Fire brigades need to put water on upper floors, roofs and steep hillsides where no ladder can stand. They ask for a firefighting hexacopter drone that lifts the end of a charged hose and sprays ahead of itself, clear of its own downwash, while a steadied camera shows the pilot the fire.

It is sold through fire-equipment dealers, who service it on the bench. Water seals that wear must therefore be replaceable. Some dealers will hang their own dry equipment under it instead of the hose. Crews carry it in a vehicle, and must be able to stow the rotors and change the batteries without tools.

The maker is a small machining and assembly shop with two fitters. Tooling for the whole aircraft may cost €15,000.

| Need | Target or limit |
|---|---|
| Yearly volume | 100 |
| Wheelbase, to suit the dealers' landing pads | 1,900 mm |
| Hanging load, filled hose | 20 kg |
| Dealer's equipment instead of hose | 5 kg |
| Flight time without hose load | 45 min |
| Water supply | 20 bar, 25 mm hose with Storz 25-D coupling |
| Nozzle ahead of the front rotors' sweep | at least 1.3 m |
| Stowed, spray gear taken off | 1.2 × 1.1 m, 1.1 m high |
| Longest loose part | 1.8 m |
| Mass with batteries and dry spray gear | at most 40 kg |
| Camera | 120° to each side, straight down to 45° up, 30°/s |
| Weather | IP43 for the electronics body, −10 to 40 °C |
| Factory cost | €14,000 |

## Design

**Six rotors under 55.6 kg**

I budget 35.6 kg for the aircraft with packs and dry spray gear. The hose makes it 55.6 kg, so each rotor hovers at 55.6 × 9.81 / 6 = 91 N. The structure is sized for twice that, 182 N.

On a 1,900 mm circle neighbouring rotors stand 950 mm apart. Propellers of 864 mm leave 86 mm between their sweeps. Propellers of 762 mm would stow more easily, but ideal hover power rises as diameter falls. The 3.4 kW that I allow without load would become 3.9 kW.

Four packs of 22.8 V and 42 Ah hold 3.83 kWh. With a fifth of the charge kept back, that lasts 45 minutes at 4.05 kW, the draw at 40 kg, but only 40 with the smaller propellers. Six packs of 30 Ah would add 7.2 kg and pass the 40 kg limit.

Two packs in series, twice over, give 45.6 V. Direct-drive motors of 110 rpm/V give 0.087 N m/A: 3.5 N m lasting at 40 A and 7 N m peak at 80 A. A gearbox would add wear and mass for no need. Each shaft runs in two 6001 bearings under 50 N of spring preload. At 5,000 rpm a 65 g blade, its mass taken 190 mm out, pulls with 3.4 kN. Its 8 mm pin is held above and below the blade. The upper end is hollowed by an M5 thread, which leaves 30 mm² and a shear of 56 MPa.

**Six long arms in a 1.2 m bay**

The folds lie 538 mm from the rotors. Folding sideways fails: the two front folds are 495 mm apart, and two 604 mm arms cannot lie across the front in one plane, while the side arms' roots bar the way along the flanks. The arms therefore fold down, and their ends stop about 100 mm above the floor.

The corner arms run at 25° to the fore-and-aft line instead of radially. This sets the front two roots, and the rear two, 327 mm apart, and all six arms measure 737 mm from hub wall to rotor. Everything outside the fold except the handed blades is one design, built six times.

**A fold that thrust closes**

The pin lies 15.5 mm below the tube's axis, so lift presses the upper faces together. The moment is 182 N × 0.538 m = 98 N m. Over 38 mm from pin to upper edge, that puts about 2.6 kN on the pin. Its 6 mm shank of 42CrMo4 sees 47 MPa in shear. The thumb latch carries only the arm's weight. A pin above the tube would put the whole moment on the latch.

A released arm would drop on the fitter's hand. Disc springs squeeze a friction washer with 3 kN for an estimated 6 N m of brake. Over 90° that absorbs 9.4 J, about what a falling arm brings. A flat on the pin's head bears on the fork, so the arm cannot wind the nut off.

**Laminate bought to a number**

Hub plates, walls and straight tubes are on the parts list as phenolic laminate. The order must fix carbon-epoxy twill sheet or roll-wrapped tube of at least 70 GPa and 500 MPa, but no piece on the list carries that note yet. That figure is essential. The 40 mm arm tube with 2 mm walls bends 3.1 mm under 182 N at 70 GPa; a plain phenolic tube of 7 GPa would bend ten times as far. Stock below the figure must not fly.

Bought sheet and tube are routed, sawn and drilled, so they need no moulds.

**Hub, packs and rain**

Two 3 mm plates stand 60 mm apart on milled 6061 root blocks. At the hub wall the arm's moment is 134 N m, or 2.2 kN in each plate, shared by four M4 screws.

The packs stand on top. Underneath they would take the room of camera, lance and hose. The canopy over them is vacuum-formed from ASA on one plug, with a 2.2 mm wall; an injection mould this size would use up the tooling money. It closes on a foam gasket with a draw latch. The hub breathes through 0.5 mm mesh in its floor and low in its front wall.

**Water ahead of the downwash**

The front rotors sweep to 1,255 mm ahead of the middle, so the nozzle must reach 2,555 mm. A one-piece lance breaks the 1.8 m limit. One moving tube would fit, but two stages narrow the front half of the moving length from an 18 to a 13 mm bore and halve the water there. The price is a second seal and clamp. The tubes are 26, 20 and 15 mm across, and the inner two slide 715 mm each.

At 20 bar the larger stage is pushed out with 2 MPa × 415 mm² = 830 N. A 3 kN cam lever should hold 940 N wet, only 13% more. This stage's collar is therefore 50 mm long and has two levers, each on its own pair of jaws, for 1,880 N. The smaller stage is pushed with 510 N and needs one. Each clamp collar unscrews, so the stage comes out for a new O-ring.

The nozzle's opening is 12 mm². With 20 bar behind it, it pushes back with 2 × 2 MPa × 12 mm² = 48 N, which leans the loaded aircraft about 5°. The lance lies 72 mm beside the loaded aircraft's centre of gravity, so the push also twists it with 3.5 N m, or 0.6 N m for each rotor. An opening of 75 mm² would push with 300 N, lean it 28° and ask 3.6 N m of each rotor, half the motors' peak. The price is water: at most 45 litres a minute instead of 285.

The supply comes straight up through a Storz coupling, a motorised ball valve and a riser. A DN16 hose bent at about 100 mm radius leads on to the lance. The hose's weight hangs on a webbing strap at an anchor block, not on the coupling.

**Stance, rails and camera**

Four 30 mm legs splay 20° to a 754 mm track. Two 12 mm aluminium rails take dealers' equipment. With 5 kg doubled for manoeuvres, each carries 49 N at mid-span: 4.0 N m over the 324 mm between its end bolts, or 34 MPa. A small shelf on the lower front brace takes instruments of up to 1 kg.

The gimbal has three hollow-shaft motors on four rubber dampers. A 0.25 kg camera 5 mm off its axis asks 0.012 N m of a motor rated at 0.04.

**Making a hundred**

Hinges, clamps and root blocks are milled, and round pieces turned. At 100 to 1,200 of each a year, casting dies for so many shapes would not fit the tooling budget. Sheet brackets are cut by laser and bent. The camera's housings are printed in PA12. Motor kits, controllers, blades, packs, valve, coupling, cam levers and camera block are bought.

**Leads and order of building**

Each arm's power and signal leads run in one braided sleeve over the hinge pin. A long spiral in the outer tube gives and takes back the length that folding needs. A rubber plug grips them at the root.

Root blocks, boards and sensor head go on the lower plate first. The arms are built on and plugged in while the hub is open. The deck follows, and the battery lugs are screwed down through its rear window. Then come legs, braces, water parts, propellers and canopy. The packs go in last.

**Verdicts and weak spots**

- Volume: suited to 100 a year without large tools. Whether two fitters can build two a week isn't shown: the hours for one aircraft have to be added up.
- Wheelbase: met, 1,900 mm.
- Hose load of 20 kg: a miss. I expect the motors to run above their lasting torque and below their peak, so full load is for minutes only. They must give way to motors whose lasting torque covers 108 N of lift and the 0.6 N m of the spray's twist, at some added mass. The lift is 98 N each for a 40 kg aircraft with its hose, and about 10 N more on one rotor because the anchor sits 93 mm to one side of the middle and 116 mm behind it. The propeller's torque at that lift has to be measured first: it sets the size of the stator, and with it bell, shaft and mass.
- Dealer's 5 kg: to be tested. The rails are strong enough, but their collars hold the legs by friction alone. With both jaws pressed on the leg by 2 kN from the M4 screw, and a friction of 0.1, one collar should hold about 400 N; the whole load, doubled, is 98 N.
- Flight time: to be tested, for the draw and for the packs' peak current. With a fifth of the charge kept back it is 54 minutes on paper at 35.6 kg, 49 at 38 kg and 45 at 40 kg, where nothing is left to spare. At −10 °C the packs give less: their cold capacity must be measured, and they must go in warm if it falls short. Packs of 30 Ah would miss the target, with 39 minutes at 35.6 kg and 35 at 38 kg. Those of 42 Ah weigh the same, but are dearer and untried at the 240 A that each must give for seconds.
- Supply: the coupling fits. Holding 20 bar is to be tested; on paper the larger stage's two cam levers hold 1,880 N against 830 N. Flying against the nozzle's push of up to 48 N is to be tested too.
- Replaceable seals: met for the lance's two O-rings. Valve and coupling unscrew whole; spare seals for them have to be settled with their suppliers.
- Nozzle reach: met, 1.51 m.
- Stowed size: met, about 1,072 × 950 mm and 990 mm high. Longest loose part: met, 1,624 mm.
- Mass: to be tested by weighing. The budget is 35.6 kg, but a piece-by-piece estimate comes to about 38 kg. The stronger motors and the hose release must fit into the 2 kg left.
- Camera: ranges met, 150° to each side and 110° down to 60° up, though the lance hides part of the view down to one side; 30°/s is to be tested.
- Temperature: to be tested. IP43: a miss, because of the front vents. The folds have no seals, so the rubber plugs at the roots must keep water out of the hub. Mesh alone won't stop slanting spray at the front vents; they need a hood, which the model lacks.
- Stowing rotors and changing packs: met without tools. Taking off the lance needs a key and a spanner.
- Cost and tooling: not costed. Identical arms, bought tube and the formed canopy serve them, but parts and labour must be priced against €14,000, and tools against €15,000, before release. The tools are the canopy's plug, a small mould for the rubber feet, and jigs.

Only friction holds stowed blades; for the road they need a strap, still to be drawn. The hose cannot be released in flight. A snag could drag the aircraft down, so strap and coupling need a common release on the handset, guarded against accidental opening, and a hose end that shuts itself. How both let go together under 20 bar and the hose's weight, and what drives them, has still to be worked out. No fuse lies in the flight current; each pack has its own protection. Resetting a fold brake needs fresh thread lock.

**Not yet safe above a hose crew**

The model that follows has neither the stronger motors nor the hose release yet. Both hold up its sale, for safety.

design.py (build123d, millimetres) builds the pieces and their assembly, and ends with product, the parts list, where each made piece names the folder of its shop programs. Its other words: bodies: what moves as one, the first standing still; joins: how the copies of a body hold; joints: a tree, each at 0 in the pose drawn; stops: copies that meet at the end of a range; springs: their two ends; cables: drawn only; order: each copy with the way it comes from, and how far; show: about six seconds of the product at work; yearly: how many are made in a year; spec: the ratings, loads, sizes and flows of such a product; drives: what moves each axis; tools: tool points with their payload; balances: it walks, flies, swims or balances. Part 1 of 4:

FILE: design.py
"""Firefighting hexacopter of 1900 mm wheelbase with folding arms, gimbal camera and telescopic water lance."""

from functools import cache
from math import asin, atan, cos, degrees, pi, radians, sin, sqrt, tan

from build123d import *


X, Y, Z = Vector(1, 0, 0), Vector(0, 1, 0), Vector(0, 0, 1)
SIDES = (-1, 1)
G_HALF = 20.955  # pipe thread G1/2 to ISO 228
PITCH = {2.5: 0.45, 3: 0.5, 4: 0.7, 5: 0.8, 6: 1, G_HALF: 1.814, 22: 1, 27: 1}
CLEAR = {2.5: 2.9, 3: 3.4, 4: 4.5, 5: 5.3}
BOND = 0.1  # room for epoxy on the diameter of a bonded tube
LEAD = 0.5  # lead-in chamfer
SAW_D, SLIT = 50, 1.5  # slitting saw of the clamps

# Layout. Arms count anticlockwise from the right one.
WHEELBASE, ARM_Z = 1900, 720
ARM_RAKE = 25  # the corner arms against the fore-and-aft line
ARM_HEADINGS = (0, 90 - ARM_RAKE, 90 + ARM_RAKE, 180, 270 - ARM_RAKE, 270 + ARM_RAKE)
ARM_REACH, FOLD_REACH = 737, 538  # hub wall and fold to the rotor axis
TUBE_D, TUBE_WALL = 40, 2

# Hub
PLATE_T, HUB_H, WALL_T, GROOVE_W, GROOVE_DEPTH, PLATE_RIM = 3, 60, 2, 2.4, 1, 2.5  # the walls stand in grooves
FLOOR_Z = ARM_Z - HUB_H / 2
BELLY_Z, DECK_Z = FLOOR_Z - PLATE_T, FLOOR_Z + HUB_H + PLATE_T
WALL_H = HUB_H + 2 * GROOVE_DEPTH - 0.3
ROOT_FACE_W, ROOT_FACE_T, ROOT_DEPTH, ROOT_SOCKET, ROOT_BORE_DEPTH, ROOT_RIVET = 70, 3, 36, 41, 70, 19
NOSE_L, NOSE_W, NOSE_CHAMFER = 21, 64, 14  # the side blocks stand out of the wall
ROOT_SCREWS = [(x, y) for x in (-8, -22) for y in (-25, 25)]
RIM_SPACERS = [(a * x, b * y) for x, y in ((64, 155), (185, 70)) for a in SIDES for b in SIDES]
TRAY_SPACERS = [(a * 105, b * 85) for a in SIDES for b in SIDES]
SOCKETS = [(x, 136) for x in (-93, -28, 28, 93)]
SOCKET_BODY, SOCKET_SCREW, SOCKET_POLE, SOCKET_KEY = (36, 18), 22.5, 8.5, 4  # keyed anti-spark panel socket with 10 mm contacts
CABLE_HOLES, CABLE_HOLE_D, SENSOR_LEADS, SENSOR_LEAD_D = [(0, -142), (0, 70)], 18, (-5, -2.5, 0, 2.5, 5), 1.8  # four PTFE cores in each lead
VENTS, MESH_T = [(-135, 0), (135, 0)], 0.3
FRONT_VENT_PITCH, FRONT_VENT_H = 56, 11
FLANK_HOLE = (16, 12, 8)  # along the wall, height, diameter

# Boards and units in the hub
VOLTS, HOVER_WATTS = 45.6, 3400
POWER_BOARD, POWER_BOARD_T, POWER_BOARD_HOLES = (140, 100), 2, [(a * 64, b * 44) for a in SIDES for b in SIDES]
BRANCH_X, BRANCH_PITCH, BRANCH_POLES, BRANCH_HOLE_D = 48, 24, 10.9, 3.8
XT90, XT90_SOCKET_L, XT90_NOSE, XT90_GRIP = (21, 10.5), 25, 12, 18  # the keyed plug of each arm
FEED_PLUS, FEED_MINUS, FEED_HOLE_D, FEED_D = (14, 40), (38, 41), 6.4, 8  # one pair of M6 terminals on each side, for 6 AWG
TERMINAL_H, RING_LUG_T, RING_LUG_L = 9, 2, 26
SENSE_PLUG, AUX_PLUG = (-20, -43), (20, -43)
CONVERTER, CONVERTER_AT, CONVERTER_HOLES = (200, 66), (0, 116), [(-74, -28), (-16, -28), (62, -28), (-54, 23), (72, 23)]
CONVERTER_PLUGS = {name: (x, -25) for name, x in (("battery", -90), ("aiming camera", -58), ("rangefinder", -47), ("valve", -34), ("controller", 1), ("gimbal", 44),
                                                  ("radio", 87))}
BOARD_T, STANDOFF_H, LAMP_BOARD_D = 1.6, 10, 24
CONTROLLER, CONTROLLER_AT, RADIO, RADIO_AT, DAMPING_PAD = (72, 48, 17), (-55, -95), (70, 48, 16), (55, -95), (70, 48, 4)
PAD_SEAT = 0.5  # each pad lies in a recess of the floor, and its unit flush with its edges

# Fold. Its origin lies on the tube's axis in the butting faces, x outward.
SLEEVE_R, SLEEVE_BORE_DEPTH, INNER_HINGE_L, OUTER_HINGE_L, HINGE_RIVET = 22.5, 60, 75, 70, 49
LUG_W, LUG_L, LUG_DROP, LUG_SCREW_DROP = 12, 10, 10, 6.7  # clamp lug under a sleeve
PIVOT_Z, PIVOT_D, KNUCKLE_R, KNUCKLE_ROOM, FORK_W, TONGUE_W, BUSH_D = -15.5, 6, 6.5, 7, 34, 16, 8
BUSH_FLANGE_D, BUSH_FLANGE_T, BUSH_LEAD = 12, 1, 0.3  # the flanges are the tongue's two faces and carry the brake's thrust
FOLD_ANGLE, WIREWAY_D, WIREWAY_Z = 90, 22, 4.5
PAD_Z, LATCH_W, LATCH_LUG_W, LATCH_Z, LATCH_X, CATCH_X, LATCH_PIN_D = 23, 20, 10, 28.5, -14, 7, 4
HOOK_TOP, HOOK_WEB, LEVER_Z, LEVER_HEEL_X, LEVER_SCREW_X = 36.5, 2.5, LATCH_Z, -37, -23.5
SPRING_X, SPRING_D, SPRING_WIRE, SPRING_COILS, SPRING_Z, SPRING_L, SPRING_FREE = -32, 7, 0.8, 5, 21.5, 11.5, 14.5  # 9 N shut, 5 N at the thumb
LATCH_ANGLE = round(degrees(asin((LATCH_Z - PAD_Z) / (LATCH_X - LEVER_HEEL_X))), 1)  # the lever's heel meets the sleeve
LATCH_PIN_SEAT = LATCH_PIN_D + 0.03  # the dowels are set in retaining compound, which leaves their lugs unstressed
HOOK_DROP, HOOK_UNDERCUT, HOOK_PLAY = 3, 10, 0.08  # the arm's weight draws the hook home
SHOULDER_D, BRAKE_WASHER, DISC_SPRINGS = 9.5, (12, 6.4, 1), (11, 5.3, 2.8)  # 3 kN brake the fold with 6 N m, which takes up the 9 J of a falling arm
PIN_HEAD_D, PIN_HEAD_H, PIN_FLATS, LEDGE_PLAY = 13, 3.5, 10, 0.05  # a flat of the head lies against a ledge of the fork, so the arm cannot turn the pin
GUIDE_BORE, GUIDE_L, GUIDE_X, MOUNT_GROMMET_BORE = 18, 6, 3, 15  # the sleeved leads slide through a nylon guide each side of the fold
GRIP_D, GRIP_T = TUBE_D - 3, 8  # a rubber plug in each root block holds the leads
ARM_LEADS = {1: (3, 1, 4.8), -1: (-3, 1, 4.8), "signal": (0, 8, 2.5), "antenna": (10, -3, 2)}  # y, z, diameter
LOOM, LOOM_D = {1: (2.4, 0.9), -1: (-2.4, 0.9), "signal": (0, 3.7), "sleeve": (0, 1.1)}, 10.6  # y, z in their braided sleeve
COIL_X, COIL_R, COIL_PITCH = 120, 11, 120  # the loom lies in a long spiral against the tube's wall, which gives and takes back the fold's 26 mm

# Motor mount. Its origin lies where the rotor's axis meets the tube's.
CLAMP_FROM, TUBE_END, CLAMP_TOP, CAP_SCREW_X, WIRE_HOLE_X, WIRE_HOLE_D = -43, 50, 21.5, 41, 13, 18
CLAMP_SLOTS, CLAMP_SLOT_W, CLAMP_SLOT_TOP, CLAMP_SCREWS = (-21, 26), 4, 6, (-8, 13)
FLOOR_SCREWS = [(x, y) for x in (-34, 33) for y in (-14.5, 14.5)]
HOUSING_FROM, HOUSING_TO, HOUSING_W, HOUSING_H, HOUSING_WALL, HOUSING_ROOF, HOUSING_FLOOR_T = -82, 47, 57, 19, 2, 3, 2
HOUSING_SCREWS = [(x, y) for x in (-68, -32, 33) for y in (-25.5, 25.5)]
HOUSING_Z = CLAMP_TOP + HOUSING_FLOOR_T
ESC, ESC_X, ESC_PAD_T, PHASE_X = (72, 38, 11), -39, 2, HOUSING_SCREWS[0][0]
PHASE_PLUG, PLUG_SQUEEZE, PHASE_PIN_D, PHASE_PIN_L, PHASE_PINS = (12, 26, 13), 1.3, 5.5, 8, (-8, 0, 8)
COVER_W, COVER_H, COVER_EAR = 42, 15, 3
CAP_D, CAP_L, CAP_SPIGOT_L, LENS_D, LENS_X, LAMP_X = 46, 16, 16, 28, 11, 5

# Motor: 96 x 16 stator, 36 slots, 40 poles, on two 6001 bearings. Heights count from its base.
MOTOR_Z = HOUSING_Z + HOUSING_H
MOTOR_PCD, BASE_D, BASE_T = 50, 70, 7
STATOR_D, STATOR_H, STATOR_BORE, STATOR_Z, SLOTS, POLES, AIR_GAP = 96, 16, 36, 12, 36, 40, 0.4
BELL_D, RING_BORE, RING_Z, RING_H, BELL_INSIDE, BELL_TOP = 106, 102, 7.5, 26.5, 37.2, 43
SHAFT_D, BEARING_D, BEARING_W, BEARING_Z, SPACER_L, PILOT_D, PILOT_H, RETAINER_T = 12, 28, 8, 7.2, 8.5, 16, 3, 2.5
BEARING_LAND, RACE = 17.2, (3.6, 0.9)  # width and depth of the inner race
BASE_PILOT, WAVE_SPRING = 1.5, (17, 12.4, 1.5)  # the lower spacer centres the motor on its housing; a wave spring preloads the bearings

# Propeller: 34 x 11.2 inches
PROP_D, PROP_PITCH, PROP_PCD, BLADE_PIVOT, BLADE_ROOT_R, BLADE_ROOT_T = 864, 284, 24, 30, 13, 8
YOKE_T, YOKE_POST_D, PROP_CAP_T, WASHER_T = 6, 32, 3, 1.6
YOKE_H = YOKE_T + BLADE_ROOT_T + 2 * WASHER_T
BLADE_PIN_D, BLADE_PIN_HEAD = 8, (10, 1.5)  # carries 3.4 kN at full speed
BLADE_ROWS = [(38, 20, 7), (52, 30, 7), (76, 62, 7.5), (104, 86, 7.5), (136, 91, 7), (180, 86, 6), (240, 76, 5), (310, 63, 4), (380, 50, 3), (420, 42, 2.2),
              (PROP_D / 2, 36, 1.6)]  # radius, chord, thickness
BLADE_FOLD = (-110, 114)  # just short of where the blade's neck meets the yoke

# Landing gear
TRACK, SKID_D, SKID_L, FOOT_D, FOOT_L = 754, 20, 716, 44, 110
SKID_Z, FOOT_BORE = FOOT_D / 2, SKID_D - 0.4
LEG_D, LEG_WALL, LEG_Y, LEG_SPLAY, LEG_L, TEE_FLOOR, TEE_TOP = 30, 2, 116, 20, 675, 14, 44
LEG_RUN = (BELLY_Z - SKID_Z) / cos(radians(LEG_SPLAY))
LEG_TOP_X = TRACK / 2 - LEG_RUN * sin(radians(LEG_SPLAY))
LEG_SOCKET_D, LEG_SOCKET_L, LEG_SCREWS = 36, 60, [(x, y) for x in (-22, 26) for y in (-12, 12)]
LEG_BOLT, LEG_BOLT_GRIP, LEG_SLIT = LEG_SOCKET_L - 12, 34, 26  # a cross bolt pins each leg and draws its slit socket shut
COLLAR_L, COLLAR_BOLT, COLLAR_GAP, COLLAR_LUG_W = 18, 25, 6, 16
SKID_WALL, MID_BRACE_WALL, LOW_BRACE_WALL, TONGUE_T = 3, 4, 2, COLLAR_GAP - 0.8  # a collar closes on its leg before it meets the tongue
BRACE_D, MID_BRACE_Z, MID_BRACE_L, LOW_BRACE_Z, LOW_BRACE_L = 16, 371, 416, 267, 492
END_SHOULDER, END_FLOOR, BRACE_END_L, RAIL_END_L, BRACE_RIVET = 12, 15, 40, 30, 28
RAIL_D, RAIL_WALL, RAIL_Y, RAIL_Z, RAIL_CRANK, RAIL_BEND_R = 12, 1.5, 158, 554, 35, 36
SHELF_X, SHELF, SHELF_T, SADDLE_X, SADDLE_SCREW, SADDLE_TOP, BRACE_PINCH = -16, (80, 130), 3, 28, 12.5, 10.5, 15.5

# Canopy: for each side, the direction it faces and its distance from the middle at rim, knee and crown
CANOPY_Z, CANOPY_WALL, CANOPY_LEVELS, CANOPY_EDGE_R = DECK_Z + 3.5, 2.2, (0, 58, 148), 5
CANOPY_SIDES = [(0, (226, 221, 194)), (15.5, (226, 220, 196)), (90 - ARM_RAKE, (209, 202, 175)), (90, (169, 164, 139))]
ROOF_X, ROOF_SLOPE, CHANNEL_TOP, CHANNEL_DEPTH, CHANNEL_LEAN, CHANNEL_RAMP_Y, CHANNEL_RAMP = 108, 19, 66, 17, 34, 122, 35
CHANNEL_R, BRINK_R = 3, 10
CREASE_Z, CREASE_SPAN, CREASE_DEPTH, CREASE_RAMP = 73, (-24, 54), 1.5, 7  # across each of the four flanks
GASKET_T, CANOPY_HINGE_X, CANOPY_AXIS, CANOPY_ANGLE = 5, 97, (-175.5, DECK_Z - 1.5), 100
LEAF_W, LEAF_RIVET, DECK_RIVET_Y, CANOPY_RIVET_H = 37, 11, -158, 8
CATCH_AXIS, CATCH_RIVET, CATCH_RIVET_Z, KEEPER_RIVET = (179, 731), 7, 716, 14
DOUBLER = (236, 36, 2)  # inside the canopy, behind its hinges and its keeper

# Batteries: four 6S packs
PACK, PACK_PITCH, TRAY_W, TRAY_T, TRAY_PAD_T, STRAP_X, STRAP_W, STRAP_T = (65, 212, 118), 66, 270, 1.5, 4, 66, 38, 1.2
TRAY_PATH = [(-108.5, 22), (-108.5, TRAY_T / 2), (108.5, TRAY_T / 2), (108.5, 22)]
PACK_Z = DECK_Z + TRAY_T + TRAY_PAD_T
PACK_LEADS = {1: 85, -1: 70}  # plus leaves each pack above minus, so that any pack plugs in on either side
STOP_X, STOP_L, STOP_T, STOP_RIVETS = (3 * PACK_PITCH + PACK[0]) / 2 + TRAY_PAD_T, 160, 2, [(x, 12) for x in (-60, 0, 60)]
STOP_PATH = [(STOP_T / 2, 32), (STOP_T / 2, STOP_T / 2), (24, STOP_T / 2)]

# Antennas
MAST_AT, MAST_D, MAST_L, MAST_Z, MAST_SCREWS, THUMB_Z = (27, 42), 8, 250, 2, [(9, -2), (9, 10)], 27  # from the right root block
DIPOLE_X, DIPOLE_CLAMP_L, DIPOLE_BOSS, DIPOLE_SCREWS = -90, 26, 27, [(x, z) for x in (-7, 7) for z in (-28, 28)]
DIPOLE_Y, DIPOLE_STUD, DOG_POINT, RECEIVER_SCREW_DROP = 37, 16, (2.5, 1.4), 6

# Sensor bracket and gimbal
BRACKET_T, BRACKET_W, SENSOR_Z = 4, 112, 561
BRACKET_PATH = [(-122, BELLY_Z - BRACKET_T / 2), (-172, BELLY_Z - BRACKET_T / 2), (-205, 627), (-205, SENSOR_Z - BRACKET_T / 2), (-343, SENSOR_Z - BRACKET_T / 2)]
BRACKET_SCREWS = [(x, y) for x in (-42, 42) for y in (-131, -153)]
SENSOR_BOX, SENSOR_FRONT, SENSOR_FACE_T, SENSOR_EYE_X, SENSOR_EYE_Z = (78, 68, 42), -334, 1.5, 18, 22
SENSOR_ROWS, OPTICS_H = (10, 38), 30
SENSOR_SCREWS = [(s * SENSOR_EYE_X, y) for s in SIDES for y in SENSOR_ROWS]
GIMBAL_Y, GIMBAL_Z, GIMBAL_TOP, GIMBAL_PLATE_T, GIMBAL_SCREW = -310, 450, 549, 2, 8
DAMPERS, DAMPER_H = [(a * 50, b * 25) for a in SIDES for b in SIDES], 22
GIMBAL_PLATE_PATH = [(-58, -15), (-39, -15), (-21, 1), (21, 1), (39, -15), (58, -15)]
YAW_MOTOR, TILT_MOTOR, GIMBAL_STATOR_L = (30, 28), (26, 19), 8  # diameter, length
LEAD_BUSH_D, SENSOR_HOLE_D = 5, 10
LEAD_NOTCH_W = 5  # the roll motor's leads drop through a notch in their arm, behind the camera's sweep
GIMBAL_ARM_W, GIMBAL_ARM_T, ROLL_ARM_Y, ROLL_ARM_X = 17, 5, 56, -46
CAMERA_X, CAMERA_W, CAMERA_FRONT, CAMERA_BACK, CAMERA_WALL, CAMERA_SCREW_Z = 6, 58, -56, 37, 2, 24.5

# Lance, hung under the middle braces. Lengths count from its rear end; tubes are (outside, bore, from, to), wound on a mandrel and ground outside as sold.
LANCE_AT, LANCE_L, LANCE_TRAVEL, CROSS_OFFSET = (-40, 272), 1610, 715, 27
OUTER_TUBE, MIDDLE_TUBE, INNER_TUBE = (26, 23, 12, 1454), (20, 18, 707, 1523), (15, 13, 776, 1578)
OUTER_COLLAR, MIDDLE_COLLAR, LANCE_COLLAR_L = (15, 27), (12.5, 22), 34
FERRULE_SOCKET, FERRULE_FLOOR, FERRULE_STUD = 16, 3, 9
COLLAR_SAW_REACH, COLLAR_JAW, CAM_DROP, CAM_STUD = 6, 14.5, 5.2, 19.5  # a cross slot frees the jaws of each collar, and a cam lever shuts them
JAW_PITCH = COLLAR_JAW + SLIT  # the outer collar has two pairs of jaws
PISTON_HEAD, PISTON_SLEEVE, SEAL_CORD = 12, 48, 1.5
NOZZLE_SOCKET, NOZZLE_L, NOZZLE_W, NOZZLE_H = 18, 50, 36, 22
THROAT_D, THROAT_END, THROAT_POINT, FAN_SLOT = 4.2, 38, 118, (26, 3.2)  # 12 mm2 open, which push back with 48 N at 20 bar
PORT_D, PORT_L, PORT_RELIEF, WATERWAY_D, TAIL_SPIGOT = G_HALF, 14, 3.6, 13, 40  # made up with thread sealant
ANCHOR_X, ANCHOR_TOP, ANCHOR_H, ANCHOR_W, ANCHOR_PIN_DROP, HANGER_SCREW = 93, 334, 38, 40, 22, 16
RISER_X, VALVE_Z, VALVE_L, RISER_L, RISER_FLANGE = 10, 250, 56, 76, 8
STORZ_D, STORZ_NECK, STORZ_L, STORZ_LUGS = 55, 14, 30, 31  # Storz 25-D to DIN 14306, 31 between the lugs
LANCE_HOSE, HOSE_BEND_R = (24, 16), 100  # outside and bore of EN 854 2TE DN16, which bends to R 90
UNION_NUT, UNION_NECK, UNION_L = 9, 12, 40
WEBBING, WEBBING_EYE_W, WEBBING_FOLD_Z, WEBBING_FOLD_R = (46, 3), 30, 140, 7  # the hose strap, stowed


def frame(origin, x=X, z=Z):
    return Plane(origin, x_dir=x, z_dir=z).location


def facing(origin, z):
    return Plane(origin, z_dir=z).location


def point(place, *xyz):
    return (place * Pos(*xyz)).position


def heading(place, way):
    return point(place, *way) - place.position


def polar(radius, angle):
    return Vector(radius * cos(radians(angle)), radius * sin(radians(angle)))


def leg_frame(a, b):
    """On the skid's axis, z up the leg and x toward the middle."""
    s, c = sin(radians(LEG_SPLAY)), cos(radians(LEG_SPLAY))
    return frame((a * TRACK / 2, b * LEG_Y, SKID_Z), (-a * c, 0, -s), (-a * s, 0, c))


def collar_frames(a, b, height, crank=0):
    """A leg's collar with its bolt at that height, and the tube end that hangs on the bolt."""
    leg, run = leg_frame(a, b), Vector(-a * cos(radians(crank)), b * sin(radians(crank)))
    up = heading(leg, Z)
    out = (run - up * run.dot(up)).normalized()
    at = leg.position + up * ((height - SKID_Z - COLLAR_BOLT * out.Z) / up.Z)
    return frame(at, out, up), frame(at + out * COLLAR_BOLT, up.cross(out), run)


ARMS = range(6)
MOUNTS = [Pos(polar(WHEELBASE / 2, 60 * k) + Z * ARM_Z) * Rot(0, 0, ARM_HEADINGS[k]) for k in ARMS]
FOLDS = [m * Pos(-FOLD_REACH, 0, 0) for m in MOUNTS]
ROOTS = [m * Pos(-ARM_REACH, 0, 0) for m in MOUNTS]
MOTORS = [m * Pos(0, 0, MOTOR_Z) for m in MOUNTS]
PROPS = [m * Pos(0, 0, BELL_TOP) * Rot(0, 0, 90) for m in MOTORS]
SIDE_ARMS, CORNER_ARMS = (0, 3), (1, 2, 4, 5)
LEGS = [leg_frame(a, b) for b in SIDES for a in SIDES]
LEG_TOPS = [frame((a * LEG_TOP_X, b * LEG_Y, BELLY_Z), X * a) for b in SIDES for a in SIDES]
BRACE_JOINTS = [collar_frames(a, b, z) for b, z in ((-1, LOW_BRACE_Z), (-1, MID_BRACE_Z), (1, MID_BRACE_Z)) for a in SIDES]
SPARE_COLLARS = [collar_frames(-1, b, MID_BRACE_Z - 19)[0] for b in SIDES]  # for other payloads
RAIL_JOINTS = [collar_frames(a, b, RAIL_Z, RAIL_CRANK) for b in SIDES for a in SIDES]
LANCE = frame((*LANCE_AT, MID_BRACE_Z - CROSS_OFFSET), -Y)
GIMBAL = Pos(0, GIMBAL_Y, GIMBAL_Z)
CAMERA = GIMBAL * Pos(CAMERA_X, 0, 0)
SENSOR = Pos(0, SENSOR_FRONT, SENSOR_Z)
ANCHOR = Pos(ANCHOR_X, LEG_Y, ANCHOR_TOP)
VALVE = Pos(RISER_X, LEG_Y + CROSS_OFFSET, VALVE_Z)

HUB_CORNERS = [point(r, 0, s * ROOT_FACE_W / 2, -ARM_Z) for r in ROOTS for s in SIDES]


def wall_line(start, end, trim_start, trim_end):
    """The two ends of a wall's middle line, between two corners of the hub."""
    a, b = HUB_CORNERS[start], HUB_CORNERS[end]
    run = (b - a).normalized()
    inward = Z.cross(run) * (WALL_T / 2 if Z.cross(run).dot(a) < 0 else -WALL_T / 2)
    return a + inward + run * trim_start, b + inward - run * trim_end


REAR_WALL, FRONT_WALL = wall_line(3, 4, 1.3, 1.3), wall_line(9, 10, 1.3, 1.3)
FLANK_WALLS = [wall_line(a, b, 0.8, 3.9) for a, b in ((1, 2), (6, 5), (7, 8), (0, 11))]


# Features that many pieces share. They work on the piece that is being built.


def rod(at, way, d, length, mode=Mode.ADD):
    add(Solid.make_cylinder(d / 2, length, Plane(at, z_dir=way)), mode=mode)


def block(xs, ys, zs, mode=Mode.ADD):
    spans = [sorted(s) for s in (xs, ys, zs)]
    add(Solid.make_box(*(b - a for a, b in spans), Plane([a for a, _ in spans])), mode=mode)


def drill(at, way, d, depth, lead=0):
    rod(at, way, d, depth, Mode.SUBTRACT)
    if lead:
        add(Solid.make_cone(d / 2 + lead, d / 2, lead, Plane(at, z_dir=way)), mode=Mode.SUBTRACT)


def holes(points, d):
    """Through holes along Z."""
    with Locations(*points):
        Hole(d / 2, 2 * ARM_Z)


def tap(at, way, d, depth):
    """A blind tapped hole, drilled three pitches deeper than its thread."""
    drill(at, way, d, depth)
    drill(at, way, d - PITCH[d], depth + 3 * PITCH[d])


def outline(*corners):
    """A polygon; a third number rounds that corner."""
    with BuildSketch() as sketch:
        area = sum(a[0] * b[1] - a[1] * b[0] for a, b in zip(corners, corners[1:] + corners[:1]))
        Polygon(*[c[:2] for c in (corners if area > 0 else corners[::-1])], align=None)
        for radius in sorted({c[2] for c in corners if len(c) == 3}):
            spots = [Vector(c[:2]) for c in corners if c[2:] == (radius,)]
            fillet([v for v in sketch.vertices() if v.center() in spots], radius)
    return sketch.sketch


def rounded(width, height, radius, *centres):
    with BuildSketch() as sketch:
        with Locations(*(centres or [(0, 0)])):
            RectangleRounded(width, height, radius)
    return sketch.sketch


def ribbed_disc(radius, blend, *ribs):
    """A disc with rectangular ribs (u0, u1, v0, v1), blended where they meet it."""
    with BuildSketch() as sketch:
        Circle(radius)
        for u0, u1, v0, v1 in ribs:
            with Locations(((u0 + u1) / 2, (v0 + v1) / 2)):
                Rectangle(u1 - u0, v1 - v0)
        ends = [v.center() for e in sketch.edges().filter_by(GeomType.LINE) for v in e.vertices()]
        fillet([v for v in sketch.vertices() if abs(v.center().length - radius) < 1e-4 and v.center() in ends], blend)
    return sketch.sketch


def along_x(sketch, x0, x1, mode=Mode.ADD):
    """Extrudes a sketch drawn in (y, z)."""
    extrude(Plane.YZ.offset(x0) * sketch, x1 - x0, dir=X, mode=mode)


def along_y(sketch, y0, y1, mode=Mode.ADD):
    """Extrudes a sketch drawn in (x, z)."""
    extrude(Plane.XZ.offset(-y0) * sketch, y1 - y0, dir=Y, mode=mode)


def along_z(sketch, z0, z1, mode=Mode.ADD):
    extrude(Plane.XY.offset(z0) * sketch, z1 - z0, dir=Z, mode=mode)


def turn(*corners, mode=Mode.ADD):
    """Revolves a profile of (radius, z) about Z."""
    revolve(Plane.XZ * outline(*corners), Axis.Z, mode=mode)


def keel(radius):
    return (-LUG_W / 2, LUG_W / 2, -radius - LUG_DROP, 0)


def saw_centre(radius, mouth, way, reach):
    """Where the slitting saw stops under a sleeve whose mouth looks that way along X."""
    return Vector(mouth - way * reach, 0, -radius - LUG_DROP - 8)


def pinch_hole(at, way, width=LUG_W, d=3):
    """Clearance in the near jaw of a clamp and thread in the far one; at lies in the slit."""
    drill(at, way, CLEAR[d], width / 2)
    drill(at, -way, d, width / 2)


def slit_lug(radius, mouth, way, keel_end, reach=8):
    """Cuts a sleeve's keel back to a lug at the mouth, and slits it."""
    x, top, low = mouth - way * LUG_L, -radius - 0.3, -radius - LUG_DROP - 5
    along_y(outline((x, low), (x, top, 4.5), (keel_end, top, 4.5), (keel_end, low)), -radius, radius, Mode.SUBTRACT)
    centre = saw_centre(radius, mouth, way, reach)
    drill(centre - Y * SLIT / 2, Y, SAW_D, SLIT)
    block((centre.X, mouth + way * SAW_D), (-SLIT / 2, SLIT / 2), (centre.Z, centre.Z + SAW_D / 2), Mode.SUBTRACT)


def clamp_lug(radius, mouth, way, keel_end):
    slit_lug(radius, mouth, way, keel_end)
    pinch_hole((mouth - way * LUG_L / 2, 0, -radius - LUG_SCREW_DROP), Y)


def bent_strip(path, thickness):
    """The section of a sheet bent along a middle line, with an inside radius of one thickness."""
    runs = [(Vector(b) - Vector(a)).normalized() for a, b in zip(path, path[1:])]
    edges = []
    for side in SIDES:
        edge = []
        for p, before, after in zip(path, runs[:1] + runs, runs + runs[-1:]):
            q = Vector(p) + Z.cross(before + after) * (side * thickness / 2 / (1 + before.dot(after)))
            bend = before.cross(after).Z * side
            edge.append((q.X, q.Y) if abs(bend) < 1e-9 else (q.X, q.Y, thickness if bend > 0 else 2 * thickness))
        edges += edge[::side]
    return outline(*edges)


def leg_of(path, index, across, run):
    """A plane on one flat of a sheet that is bent in (y, z), so far across and along it."""
    a, b = Vector(0, *path[index]), Vector(0, *path[index + 1])
    way = (b - a).normalized()
    return Plane(a + way * run + X * across, x_dir=X, z_dir=X.cross(way))


# Hub


def canopy_plan(level, inset=0):
    """The canopy's outline at its rim (0), knee (1) or crown (2), moved inward by inset."""
    sides = {}
    for angle, distances in CANOPY_SIDES:
        for a in (angle, 180 - angle, 180 + angle, 360 - angle):
            sides[a % 360] = distances[level] - inset
    sides = sorted(sides.items())
    corners = []
    for (a, p), (b, q) in zip(sides, sides[1:] + sides[:1]):
        a, b = radians(a), radians(b)
        corners.append(((p * sin(b) - q * sin(a)) / sin(b - a), (q * cos(a) - p * cos(b)) / sin(b - a)))
    return corners


def plate_features(groove_z):
    """The grooves for the walls and the holes that both hub plates have."""
    with BuildSketch() as grooves:
        for a, b in (FRONT_WALL, REAR_WALL, *FLANK_WALLS):
            SlotCenterPoint((a + b) / 2, b, GROOVE_W)
    along_z(grooves.sketch, groove_z, groove_z + GROOVE_DEPTH, Mode.SUBTRACT)
    holes([point(root, x, y, -ARM_Z) for root in ROOTS for x, y in ROOT_SCREWS], CLEAR[4])
    holes(RIM_SPACERS + TRAY_SPACERS, CLEAR[3])


DECK_RIVETS = [(a * CANOPY_HINGE_X + s * LEAF_RIVET, DECK_RIVET_Y) for a in SIDES for s in SIDES]
STANDOFFS = POWER_BOARD_HOLES + [(x + CONVERTER_AT[0], y + CONVERTER_AT[1]) for x, y in CONVERTER_HOLES]


@cache
def make_lower_plate():
    with BuildPart() as piece:
        with BuildSketch():
            Polygon(*HUB_CORNERS, align=None)
            offset(amount=PLATE_RIM)
            with Locations(*VENTS), GridLocations(12, 64, 5, 2):
                SlotOverall(50, 7, rotation=90, mode=Mode.SUBTRACT)  # vents
        extrude(amount=PLATE_T)
        plate_features(PLATE_T - GROOVE_DEPTH)
        holes([point(top, x, y, 0) for top in LEG_TOPS for x, y in LEG_SCREWS] + BRACKET_SCREWS, CLEAR[4])
        holes(STANDOFFS, CLEAR[3])
        holes(CABLE_HOLES, CABLE_HOLE_D)
        along_z(rounded(DAMPING_PAD[0] + 0.4, DAMPING_PAD[1] + 0.4, 4, CONTROLLER_AT, RADIO_AT), PLATE_T - PAD_SEAT, PLATE_T, Mode.SUBTRACT)
    return piece.part


@cache
def make_upper_plate():
    with BuildPart() as piece:
        along_z(outline(*[(*c, 6) for c in canopy_plan(0, -3.2)]), 0, PLATE_T)
        plate_features(0)
        along_z(rounded(170, 80, 12, (0, -50), (0, 50)), 0, PLATE_T, Mode.SUBTRACT)  # service windows
        along_z(rounded(SOCKET_BODY[0] + 1, SOCKET_BODY[1] + 1, 2.2, *SOCKETS), 0, PLATE_T, Mode.SUBTRACT)
        holes([(x + s * SOCKET_SCREW, y) for x, y in SOCKETS for s in SIDES], CLEAR[3])
        holes(DECK_RIVETS + [(s * (STOP_X + y), x) for s in SIDES for x, y in STOP_RIVETS], 3.1)
    return piece.part


def wall_blank(line):
    length = round((line[1] - line[0]).length, 1)
    block((0, length), (0, WALL_H), (-WALL_T / 2, WALL_T / 2))
    return length


@cache
def make_front_wall():
    with BuildPart() as piece:
        length = wall_blank(FRONT_WALL)
        with BuildSketch():
            with Locations((length / 2, FRONT_VENT_H)), GridLocations(FRONT_VENT_PITCH, 0, 2, 1):
                SlotOverall(14, 6.5, rotation=90)
        extrude(amount=WALL_T, both=True, mode=Mode.SUBTRACT)
    return piece.part


@cache
def make_rear_wall():
    with BuildPart() as piece:
        length = wall_blank(REAR_WALL)
        with Locations((length / 2, CATCH_RIVET_Z - FLOOR_Z + GROOVE_DEPTH)), GridLocations(2 * CATCH_RIVET, 0, 2, 1):
            Hole(3.1 / 2)
    return piece.part


@cache
def make_flank_wall():
    with BuildPart() as piece:
        wall_blank(FLANK_WALLS[0])
        with Locations(FLANK_HOLE[:2]):
            Hole(FLANK_HOLE[2] / 2)
    return piece.part


def root_block(nose):
    """Two posts between the plates, a face in the hub's wall, and the socket of the stub tube."""
    mouth, half = nose + ROOT_SOCKET, HUB_H / 2
    along_x(ribbed_disc(SLEEVE_R, 6.5, keel(SLEEVE_R)), 0, mouth)
    clamp_lug(SLEEVE_R, mouth, 1, -10)
    along_x(ribbed_disc(23.5, 4.5, (-29, -21, -half, half), (21, 29, -half, half)), -ROOT_DEPTH, -ROOT_FACE_T)
    for s in SIDES:
        drill((-ROOT_DEPTH, s * 40, 0), X, 32, ROOT_DEPTH - ROOT_FACE_T)
    block((-ROOT_FACE_T, 0), (-ROOT_FACE_W / 2, ROOT_FACE_W / 2), (-half, half))
    if nose:
        w, c = NOSE_W / 2, NOSE_CHAMFER
        along_x(outline((w, c - half), (w, half - c), (w - c, half), (c - w, half), (-w, half - c), (-w, c - half), (c - w, -half), (w - c, -half)), 0, nose)
    else:
        rod((0, 0, 0), X, 54, 3)
        block((0, 3), (-20, 20), (-half, -SLEEVE_R - 0.3), Mode.SUBTRACT)
    drill((mouth, 0, 0), -X, TUBE_D + BOND, ROOT_BORE_DEPTH, LEAD)
    drill((mouth, 0, 0), -X, GRIP_D, mouth + ROOT_DEPTH)
    drill((mouth - ROOT_RIVET, -SLEEVE_R, 0), Y, 4.1, 2 * SLEEVE_R)
    for x, y in ROOT_SCREWS:
        for s in SIDES:
            tap((x, y, s * half), Z * -s, 4, 9)


@cache
def make_corner_root_block():
    with BuildPart() as piece:
        root_block(0)
    return piece.part


@cache
def make_side_root_block():
    with BuildPart() as piece:
        root_block(NOSE_L)
        for x, z in MAST_SCREWS:
            tap((x, NOSE_W / 2, z), -Y, 3, 7)
    return piece.part


@cache
def make_lead_grip():
    """The leads are laid in through a slit, which the root block's bore presses shut."""
    way = [Vector(GRIP_D / 2 + 1, 0), *[Vector(ARM_LEADS[lead][:2]) for lead in ("antenna", 1, -1, "signal")]]
    with BuildPart() as piece:
        with BuildSketch():
            Circle((GRIP_D + 0.8) / 2)
            for a, b in zip(way, way[1:]):
                SlotCenterPoint((a + b) / 2, b, 0.5, mode=Mode.SUBTRACT)
        extrude(amount=GRIP_T)
        for y, z, d in ARM_LEADS.values():
            drill((y, z), Z, d - 0.1, GRIP_T)
    return piece.part


@cache
def make_hub_spacer():
    with BuildPart() as piece:
        rod((0, 0, 0), Z, 8, HUB_H)
        tap((0, 0, 0), Z, 3, 9)
        tap((0, 0, HUB_H), -Z, 3, 9)
    return piece.part


def bare_board(size, thickness, screws):
    with BuildPart() as piece:
        along_z(rounded(*size, 3), 0, thickness)
        holes(screws, 3.2)
    return piece.part


@cache
def make_power_board():
    blank = bare_board(POWER_BOARD, POWER_BOARD_T, POWER_BOARD_HOLES)
    with BuildPart() as piece:
        add(blank)
        holes([(s * BRANCH_X, row * BRANCH_PITCH + pole * BRANCH_POLES / 2) for s in SIDES for row in (-1, 0, 1) for pole in SIDES], BRANCH_HOLE_D)
        holes([(s * x, y) for s in SIDES for x, y in (FEED_PLUS, FEED_MINUS)], FEED_HOLE_D)
    return piece.part


@cache
def make_arm_socket():
    """On the board's top face, between its two pins, with its mouth along X."""
    width, height = XT90
    with BuildPart() as piece:
        along_x(rounded(width, height, 1, (0, height / 2)), -3, XT90_SOCKET_L)
        along_x(xt90_nose(0), XT90_SOCKET_L - XT90_NOSE, XT90_SOCKET_L, Mode.SUBTRACT)
        for s in SIDES:
            rod((0, s * BRANCH_POLES / 2, 0), -Z, BRANCH_HOLE_D - 0.2, POWER_BOARD_T + 1)
    return piece.part


def xt90_nose(grown):
    """Two cut corners key it, beside the minus pole."""
    y, low, high = XT90[0] / 2 - 1 + grown, 1 - grown, XT90[1] - 1 + grown
    return outline((y - 2.5, low), (-y, low), (-y, high), (y - 2.5, high), (y, high - 2.5), (y, low + 2.5))


@cache
def make_arm_plug():
    with BuildPart() as piece:
        along_x(xt90_nose(0.02), XT90_SOCKET_L - XT90_NOSE + 0.5, XT90_SOCKET_L)
        along_x(rounded(*XT90, 2, (0, XT90[1] / 2)), XT90_SOCKET_L, XT90_SOCKET_L + XT90_GRIP)
    return piece.part


@cache
def make_feed_terminal():
    with BuildPart() as piece:
        turn((0, -POWER_BOARD_T - 1), (3.1, -POWER_BOARD_T - 1), (3.1, 0), (6.2, 0), (6.2, TERMINAL_H), (3, TERMINAL_H), (3, 0.3), (0, 0.3))
    return piece.part


@cache
def make_ring_lug():
    with BuildPart() as piece:
        along_z(rounded(20, 12, 5.9, (4, 0)), 0, RING_LUG_T)
        rod((9, 0, FEED_D / 2 + 0.5), X, FEED_D + 0.5, RING_LUG_L - 9)
        drill((0, 0, 0), Z, 6.4, RING_LUG_T)
    return piece.part


@cache
def make_converter_board():
    return bare_board(CONVERTER, BOARD_T, CONVERTER_HOLES)


@cache
def make_damping_pad():
    with BuildPart() as piece:
        along_z(rounded(*DAMPING_PAD[:2], 4), 0, DAMPING_PAD[2])
    return piece.part


@cache
def make_flight_controller():
    with BuildPart() as piece:
        along_z(rounded(*CONTROLLER[:2], 4), 0, CONTROLLER[2])
        chamfer(piece.edges().group_by(Axis.Z)[-1], 1)
        for s in SIDES:  # rows of keyed sockets
            block((-30, 30), (s * (CONTROLLER[1] / 2 - 2), s * CONTROLLER[1]), (6, 14), Mode.SUBTRACT)
    return piece.part


@cache
def make_radio():
    with BuildPart() as piece:
        along_z(rounded(*RADIO[:2], 3), 0, RADIO[2])
        along_z(rounded(32, 32, 3), RADIO[2], RADIO[2] + 7)
        with BuildSketch(Plane.XY.offset(RADIO[2] + 1)):
            Circle(14.5)
            Circle(6, mode=Mode.SUBTRACT)
            with PolarLocations(10, 7):
                Rectangle(12, 1.2, rotation=25, mode=Mode.SUBTRACT)
        extrude(amount=6, mode=Mode.SUBTRACT)
    return piece.part


@cache
def make_grommet(hole, sheet, lead=0, places=()):
    """Its membrane is pierced for each lead."""
    r = hole / 2
    with BuildPart() as piece:
        turn((0, -1.5), (r + 1, -1.5), (r + 1, 0), (r, 0), (r, sheet), (r + 1.5, sheet), (r + 1.5, sheet + 1.5), (r - 1.5, sheet + 1.5), (r - 1.5, 0), (0, 0))
        for x in places:
            drill((x, 0, 0), -Z, lead, 1.5)
    return piece.part


@cache
def make_patch(length, width, thickness):
    with BuildPart() as piece:
        along_z(rounded(length, width, 3), 0, thickness)
    return piece.part


# Batteries


@cache
def make_battery_tray():
    with BuildPart() as piece:
        along_x(bent_strip(TRAY_PATH, TRAY_T), -TRAY_W / 2, TRAY_W / 2)
        along_y(rounded(STRAP_W + 4, 4, 1.5, (-STRAP_X, 13), (STRAP_X, 13)), -120, 120, Mode.SUBTRACT)
        along_z(rounded(70, 60, 10, *[(a * 45, b * 48) for a in SIDES for b in SIDES]), 0, TRAY_T, Mode.SUBTRACT)
        for at in TRAY_SPACERS:
            drill(at, Z, CLEAR[3], TRAY_T)
    return piece.part


@cache
def make_tray_pad():
    with BuildPart() as piece:
        along_z(rounded(TRAY_W - 6, PACK[1] - 6, 5), 0, TRAY_PAD_T)
        holes(TRAY_SPACERS, 9)
    return piece.part


@cache
def make_tray_stop():
    with BuildPart() as piece:
        along_x(bent_strip(STOP_PATH, STOP_T), -STOP_L / 2, STOP_L / 2)
        for at in STOP_RIVETS:
            drill(at, Z, 3.2, STOP_T)
    return piece.part


def make_stop_pad():
    return make_patch(STOP_L - 4, 24, TRAY_PAD_T)


@cache
def make_battery():
    with BuildPart() as piece:
        Box(*PACK, align=(Align.CENTER, Align.CENTER, Align.MIN))
        fillet(piece.edges(), 5)
    return piece.part


@cache
def make_battery_strap():
    """Over two packs, through a slot in each lip of the tray and back on itself."""
    y, top, lip, t = PACK[1] / 2, PACK_Z - DECK_Z + PACK[2], TRAY_PATH[-1][0] + TRAY_T / 2, STRAP_T
    half = [(y, top, 5), (y, 15 - t), (lip + t, 15 - t), (lip + t, 23), (y + 2 * t, 30), (y + 2 * t, 80), (y + t, 80), (y + t, top + t, 5 + t)]
    with BuildPart() as piece:
        along_x(outline(*half, *[(-c[0], *c[1:]) for c in half[::-1]]), -STRAP_W / 2, STRAP_W / 2)
        for s in SIDES:
            along_x(outline((s * (y + t), 15), (s * lip, 15), (s * lip, 22.5), (s * (y + t), 29)), -STRAP_W, STRAP_W, Mode.SUBTRACT)
    return piece.part


def battery_nose(grown):
    """Two cut corners key it, beside the minus pole."""
    x, y = (size / 2 - 1 + grown for size in SOCKET_BODY)
    return outline((-x, -y, 1.5), (x - SOCKET_KEY, -y), (x, SOCKET_KEY - y), (x, y - SOCKET_KEY), (x - SOCKET_KEY, y), (-x, y, 1.5))


@cache
def make_battery_socket():
    with BuildPart() as piece:
        along_z(rounded(2 * SOCKET_SCREW + 8, 15, 3), 0, 5)
        along_z(rounded(*SOCKET_BODY, 2), -9, 12)
        along_z(battery_nose(0), 2, 12, Mode.SUBTRACT)
        for s in SIDES:
            drill((s * SOCKET_SCREW, 0, 0), Z, 3, 5)
    return piece.part


@cache
def make_battery_plug():
    with BuildPart() as piece:
        along_z(battery_nose(0.02), 2, 12)
        along_z(rounded(*SOCKET_BODY, 2), 12, 28)
    return piece.part


# Canopy


def creases(part):
    """The edges at which two faces meet at an angle."""
    normals = {}
    for face in part.faces():
        for edge in face.edges():
            normals.setdefault(edge, []).append(face.normal_at(edge @ 0.5))
    return [edge for edge, (a, b) in normals.items() if a.get_angle(b) > 1]


def canopy_body(inset, skirt=0):
    """The faceted solid inside the canopy's skin, so far in from it, and run on so far under the rim."""
    top, slope, lean, ramp = CANOPY_LEVELS[2] - inset, radians(ROOF_SLOPE), radians(CHANNEL_LEAN), radians(CHANNEL_RAMP)
    ridge, lip = ROOF_X - inset * tan(slope / 2), CHANNEL_TOP + inset * tan(pi / 4 - lean / 2)
    floor, brink, reach = top - CHANNEL_DEPTH, CHANNEL_RAMP_Y - inset * tan(ramp / 2), 240
    eaves, foot = top - (reach - ridge) * tan(slope), floor - (reach - brink) * tan(ramp)
    rim = CANOPY_SIDES[-1][1][0]
    with BuildPart() as channel:
        along_y(outline((lip + 5 * tan(lean), top + 5), (-lip - 5 * tan(lean), top + 5), (0, top - lip / tan(lean))), -rim, rim)
        along_x(outline((-reach, top + 5), (-reach, foot), (-brink, floor, BRINK_R - inset), (brink, floor, BRINK_R - inset), (reach, foot), (reach, top + 5)),
                -reach, reach, Mode.INTERSECT)
        fillet([e for e in channel.edges() if 1 < abs(e.center().X) and e.bounding_box().max.Z < floor + 1], CHANNEL_R + inset)
    with BuildPart() as body:
        along_y(outline((-reach, -skirt), (reach, -skirt), (reach, eaves), (ridge, top), (-ridge, top), (-reach, eaves)), -reach, reach)
        for angle, distances in CANOPY_SIDES:
            for a in {angle, 180 - angle, 180 + angle, -angle % 360}:
                for k in (0, 1):
                    normal = (polar(CANOPY_LEVELS[k + 1] - CANOPY_LEVELS[k], a) + Z * (distances[k] - distances[k + 1])).normalized()
                    split(bisect_by=Plane(polar(distances[k], a) + Z * CANOPY_LEVELS[k] - normal * inset, z_dir=normal), keep=Keep.BOTTOM)
        add(channel.part, mode=Mode.SUBTRACT)
        fillet([e for e in creases(body.part) if e.center().Z > 1], CANOPY_EDGE_R - inset)
        angle, (_, knee, crown) = CANOPY_SIDES[1]
        tuck = (knee - crown) / (CANOPY_LEVELS[2] - CANOPY_LEVELS[1])
        for a, s in ((angle, 1), (180 - angle, -1), (180 + angle, 1), (-angle, -1)):
            normal, length = (polar(1, a) + Z * tuck).normalized(), CREASE_SPAN[1] - CREASE_SPAN[0]
            middle = polar(knee - tuck * (CREASE_Z - CANOPY_LEVELS[1]), a) + Z * CREASE_Z - normal * inset + polar(s * sum(CREASE_SPAN) / 2, a + 90)
            skin = Plane(middle, x_dir=polar(1, a + 90), z_dir=normal)
            loft([Face.make_rect(length + 2 * out * CREASE_RAMP, 1 + 2 * (1 + out) * CREASE_RAMP, skin.offset(out * CREASE_DEPTH)) for out in SIDES], ruled=True,
                 mode=Mode.SUBTRACT)
    return body.part


def canopy_face(x, side):
    """On the canopy's front (-1) or rear (1) face at the height of its rivets: z out of the face, y up it."""
    rim, knee, _ = CANOPY_SIDES[-1][1]
    lean = (rim - knee) / CANOPY_LEVELS[1]
    return frame((x, side * (rim - lean * CANOPY_RIVET_H), CANOPY_RIVET_H), X * -side, (0, side, lean))


LEAF_FACE = Pos(0, -CANOPY_AXIS[0], CANOPY_Z - CANOPY_AXIS[1]) * canopy_face(0, -1)
CANOPY_RIVETS = [canopy_face(x, -1) for x, _ in DECK_RIVETS] + [canopy_face(s * KEEPER_RIVET, 1) for s in SIDES]


@cache
def make_canopy():
    outside, inside = canopy_body(0), canopy_body(CANOPY_WALL)
    with BuildPart() as piece:
        add(outside)
        add(inside, mode=Mode.SUBTRACT)
        for at in CANOPY_RIVETS:
            drill(point(at, 0, 0, 1), heading(at, -Z), 3.2, CANOPY_WALL + 2)
    return piece.part


@cache
def make_canopy_doubler():
    with BuildPart() as piece:
        along_z(rounded(*DOUBLER[:2], 5, (0, DOUBLER[1] / 2 - 5.5)), 0, DOUBLER[2])
        holes([(at.position.X, 0) for at in CANOPY_RIVETS], 3.2)
    return piece.part


@cache
def make_canopy_gasket():
    with BuildPart() as piece:
        along_z(outline(*[(*c, 6) for c in canopy_plan(0, -1.5)]), 0, GASKET_T)
        along_z(outline(*[(*c, 2) for c in canopy_plan(0, 4)]), 0, GASKET_T, Mode.SUBTRACT)
    return piece.part


@cache
def make_deck_leaf():
    """The fixed half of a friction hinge, about its pin, with the ears that stop the other leaf."""
    near, far = (point(Rot(CANOPY_ANGLE, 0, 0) * LEAF_FACE, 0, v, 1) for v in (-6.2, -4.4))
    with BuildPart() as piece:
        along_x(outline((-1, 2), (near.Y, near.Z), (far.Y, far.Z), (-2.2, 0)), -LEAF_W / 2, LEAF_W / 2)
        block((-LEAF_W / 2, LEAF_W / 2), (0, 23), (1.5, 2.5))
        rod((-LEAF_W / 2, 0, 0), X, 5.2, LEAF_W)
        block((-9.1, 9.1), (-12, 5), (-3, 6), Mode.SUBTRACT)
        rod((-10, 0, 0), X, 2.5, 20)
        for s in SIDES:
            drill((s * LEAF_RIVET, DECK_RIVET_Y - CANOPY_AXIS[0], 0), Z, 3.1, 3)
    return piece.part


@cache
def make_canopy_leaf():
    low, high = point(LEAF_FACE, 0, -6, 0.1), point(LEAF_FACE, 0, -4.5, 0.9)
    with BuildPart() as piece:
        extrude(LEAF_FACE * rounded(LEAF_W, 13, 1), 1)
        along_x(outline((0.5, 1.8), (low.Y, low.Z), (high.Y, high.Z), (-1, 2.2)), -9, 9)
        rod((-9, 0, 0), X, 5.2, 18)
        drill((-9, 0, 0), X, 2.5, 18)
        for s in SIDES:
            drill(point(LEAF_FACE, s * LEAF_RIVET, 0, 0), heading(LEAF_FACE, Z), 3.1, 1)
    return piece.part


@cache
def make_catch_base():
    """The draw latch's base, about its pin."""
    back = HUB_CORNERS[3].Y - CATCH_AXIS[0]
    with BuildPart() as piece:
        block((-12, 12), (back, back + 1), (-20, 5))
        for s in SIDES:
            block((s * 10.1, s * 12), (back, 4), (-4, 5))
            drill((s * CATCH_RIVET, back, CATCH_RIVET_Z - CATCH_AXIS[1]), Y, 3.1, 1)
        rod((-11, 0, 0), X, 3, 22)
    return piece.part

@cache
def make_catch_lever():
    bar = CANOPY_Z + CANOPY_RIVET_H + 1 - CATCH_AXIS[1]
    with BuildPart() as piece:
        block((-10, 10), (-1, 1), (0, bar + 8))
        rod((-10, 0, 0), X, 6, 20)
        drill((-10, 0, 0), X, 3, 20)
        block((-6.5, 6.5), (-2, 2), (bar - 12, bar + 1.5), Mode.SUBTRACT)
        rod((-7, 0, bar + 1.5), X, 3, 14)
    return piece.part


@cache
def make_catch_keeper():
    face = canopy_face(0, 1)
    lean, tip = Pos(-face.position) * face, CATCH_AXIS[0] + 7 - face.position.Y
    with BuildPart() as piece:
        extrude(lean * rounded(36, 12, 2), 1)
        along_x(outline((0.5, 1), (tip - 6.5, 1), (tip, -1), (tip, -1.5), (0.5, -1.5)), -6, 6)
        for s in SIDES:
            drill((s * KEEPER_RIVET, 0, 0), heading(lean, Z), 3.1, 1)
    return piece.part


# Arms


def tube(outside, bore, length, cross_holes=()):
    """A tube along X from the origin, with holes (x, diameter) right across it along Y."""
    rod((0, 0, 0), X, outside, length)
    drill((0, 0, 0), X, bore, length)
    for x, d in cross_holes:
        drill((x, -outside, 0), Y, d, 2 * outside)


def stub_start(nose):
    return FOLD_REACH - ARM_REACH + nose + ROOT_SOCKET - ROOT_BORE_DEPTH


def stub_tube(nose):
    start = stub_start(nose)
    tube(TUBE_D, TUBE_D - 2 * TUBE_WALL, SLEEVE_BORE_DEPTH - INNER_HINGE_L - start, [(ROOT_BORE_DEPTH - ROOT_RIVET, 4.1), (-HINGE_RIVET - start, 4.1)])


@cache
def make_corner_stub_tube():
    with BuildPart() as piece:
        stub_tube(0)
    return piece.part


@cache
def make_side_stub_tube():
    with BuildPart() as piece:
        stub_tube(NOSE_L)
        drill((DIPOLE_X - stub_start(NOSE_L), 0, 0), Y, 6, TUBE_D)  # for the antenna's lead
    return piece.part


ARM_TUBE_X = OUTER_HINGE_L - SLEEVE_BORE_DEPTH


@cache
def make_arm_tube():
    rotor = FOLD_REACH - ARM_TUBE_X
    with BuildPart() as piece:
        tube(TUBE_D, TUBE_D - 2 * TUBE_WALL, rotor + TUBE_END, [(HINGE_RIVET - ARM_TUBE_X, 4.1), (rotor + CAP_SCREW_X, CLEAR[3])])
        drill((rotor + WIRE_HOLE_X, 0, 0), Z, WIRE_HOLE_D, TUBE_D)
    return piece.part


def hinge_sleeve(length, way, pin_x):
    """One half of the fold: a clamp sleeve that opens that way along X, with a lug for a latch pin on top."""
    mouth = way * length
    along_x(ribbed_disc(SLEEVE_R, 6.5, keel(SLEEVE_R), (-LATCH_W / 2, LATCH_W / 2, 0, PAD_Z + 4)), 0, mouth)
    block((-length, length), (-SLEEVE_R, SLEEVE_R), (PAD_Z, PAD_Z + 5), Mode.SUBTRACT)
    clamp_lug(SLEEVE_R, mouth, way, -way * 10)
    a, b, top = pin_x - 4, pin_x + 4, LATCH_Z + 4.2
    lug = outline((a - 2.9, PAD_Z - 1), (a - 2.9, PAD_Z), (a, PAD_Z, 2.7), (a, top, 3.9), (b, top, 3.9), (b, PAD_Z, 2.7), (b + 2.9, PAD_Z), (b + 2.9, PAD_Z - 1))
    along_y(lug, -LATCH_LUG_W / 2, LATCH_LUG_W / 2)
    drill((pin_x, -LATCH_LUG_W / 2, LATCH_Z), Y, LATCH_PIN_SEAT, LATCH_LUG_W)
    drill((mouth, 0, 0), X * -way, TUBE_D + BOND, SLEEVE_BORE_DEPTH, LEAD)
    drill((0, 0, WIREWAY_Z), X * way, WIREWAY_D, length, LEAD)
    drill((way * HINGE_RIVET, -SLEEVE_R, 0), Y, 4.1, 2 * SLEEVE_R)


@cache
def make_inner_hinge():
    low, high, washer, play = PIVOT_Z - KNUCKLE_R, PIVOT_Z + KNUCKLE_R, BRAKE_WASHER[2], 0.3
    side, ledge = FORK_W / 2 + PIN_HEAD_H, PIN_FLATS / 2 + LEDGE_PLAY
    with BuildPart() as piece:
        hinge_sleeve(INNER_HINGE_L, -1, LATCH_X)
        along_x(outline((-FORK_W / 2, low), (side, low), (side, high), (-side, high), (-FORK_W / 2, PIVOT_Z, 6.5)), -13, 0)
        rod((0, -FORK_W / 2, PIVOT_Z), Y, 2 * KNUCKLE_R, FORK_W)
        for s, room, corner in ((-1, 8, 7), (1, ledge, 3)):  # for the nut's spanner, and for the pin's head
            along_y(rounded(30, 30, corner, (15 - room, PIVOT_Z - 7)), s * FORK_W / 2, s * SLEEVE_R, Mode.SUBTRACT)
        along_x(rounded(TONGUE_W + washer + play, 30, 2.2, ((play - washer) / 2, PIVOT_Z - 6.5)), -KNUCKLE_ROOM, KNUCKLE_ROOM, Mode.SUBTRACT)
        drill((0, FORK_W / 2, PIVOT_Z), -Y, PIVOT_D, FORK_W)
        drill((0, FORK_W / 2, PIVOT_Z), -Y, SHOULDER_D, FORK_W / 2)
        drill((SPRING_X, 0, PAD_Z), -Z, SPRING_D + 0.5, PAD_Z - SPRING_Z)
    return piece.part


@cache
def make_outer_hinge():
    heel, cheek = PIVOT_Z - KNUCKLE_ROOM, TONGUE_W / 2 - BUSH_FLANGE_T
    with BuildPart() as piece:
        hinge_sleeve(OUTER_HINGE_L, 1, CATCH_X)
        room = outline((-1, PIVOT_Z + KNUCKLE_ROOM), (KNUCKLE_ROOM + 0.5, PIVOT_Z + KNUCKLE_ROOM, 4.5), (KNUCKLE_ROOM + 0.5, -30), (-1, -30))
        for s in SIDES:
            along_y(room, s * cheek, s * SLEEVE_R, Mode.SUBTRACT)
        along_y(outline((-1, PIVOT_Z - KNUCKLE_R), (0, PIVOT_Z - KNUCKLE_R), (2, heel), (12, heel), (16, heel - 0.5), (16, -30), (-1, -30)), -SLEEVE_R, SLEEVE_R,
                Mode.SUBTRACT)
        rod((0, -cheek, PIVOT_Z), Y, 2 * KNUCKLE_R, 2 * cheek)
        along_y(outline((0, PIVOT_Z), (0, PIVOT_Z - KNUCKLE_R), (2, heel), (KNUCKLE_ROOM + 0.5, heel), (KNUCKLE_ROOM + 0.5, PIVOT_Z)), -cheek, cheek)
        for s in SIDES:
            drill((0, s * cheek, PIVOT_Z), Y * -s, BUSH_D, 2 * cheek, BUSH_LEAD)
    return piece.part


@cache
def make_hinge_bush():
    r, length = (BUSH_D + 0.04) / 2, TONGUE_W / 2 - 0.5
    with BuildPart() as piece:
        turn((PIVOT_D / 2, 0), (BUSH_FLANGE_D / 2, 0), (BUSH_FLANGE_D / 2, BUSH_FLANGE_T), (r, BUSH_FLANGE_T), (r, length - 0.6), (r - 0.3, length),
             (PIVOT_D / 2, length))
    return piece.part


@cache
def make_fold_guide():
    r, bore = (WIREWAY_D + 0.2) / 2, GUIDE_BORE / 2
    with BuildPart() as piece:
        turn((bore, 0, 1.5), (r, 0), (r, GUIDE_L), (bore, GUIDE_L, 1.5))
    return piece.part


@cache
def make_hinge_pin():
    """Its shoulder passes one cheek of the fork and presses the tongue on the brake washer; its head stands clear of that cheek, with one flat on the ledge."""
    r, shoulder, tongue, shank, end = (PIVOT_D - 0.04) / 2, (SHOULDER_D - 0.04) / 2, (FORK_W - TONGUE_W) / 2, FORK_W - 1, FORK_W + 10
    head = PIN_HEAD_D / 2
    with BuildPart() as piece:
        turn((0, -PIN_HEAD_H), (head - LEAD, -PIN_HEAD_H), (head, LEAD - PIN_HEAD_H), (head, -0.5), (shoulder, -0.5), (shoulder, tongue - 0.3), (shoulder - 0.3, tongue),
             (r, tongue), (r, shank - LEAD), (2.5, shank), (2.5, end - 0.6), (1.9, end), (0, end))
        spanner_flats(PIN_FLATS, -PIN_HEAD_H, 0)
    return piece.part
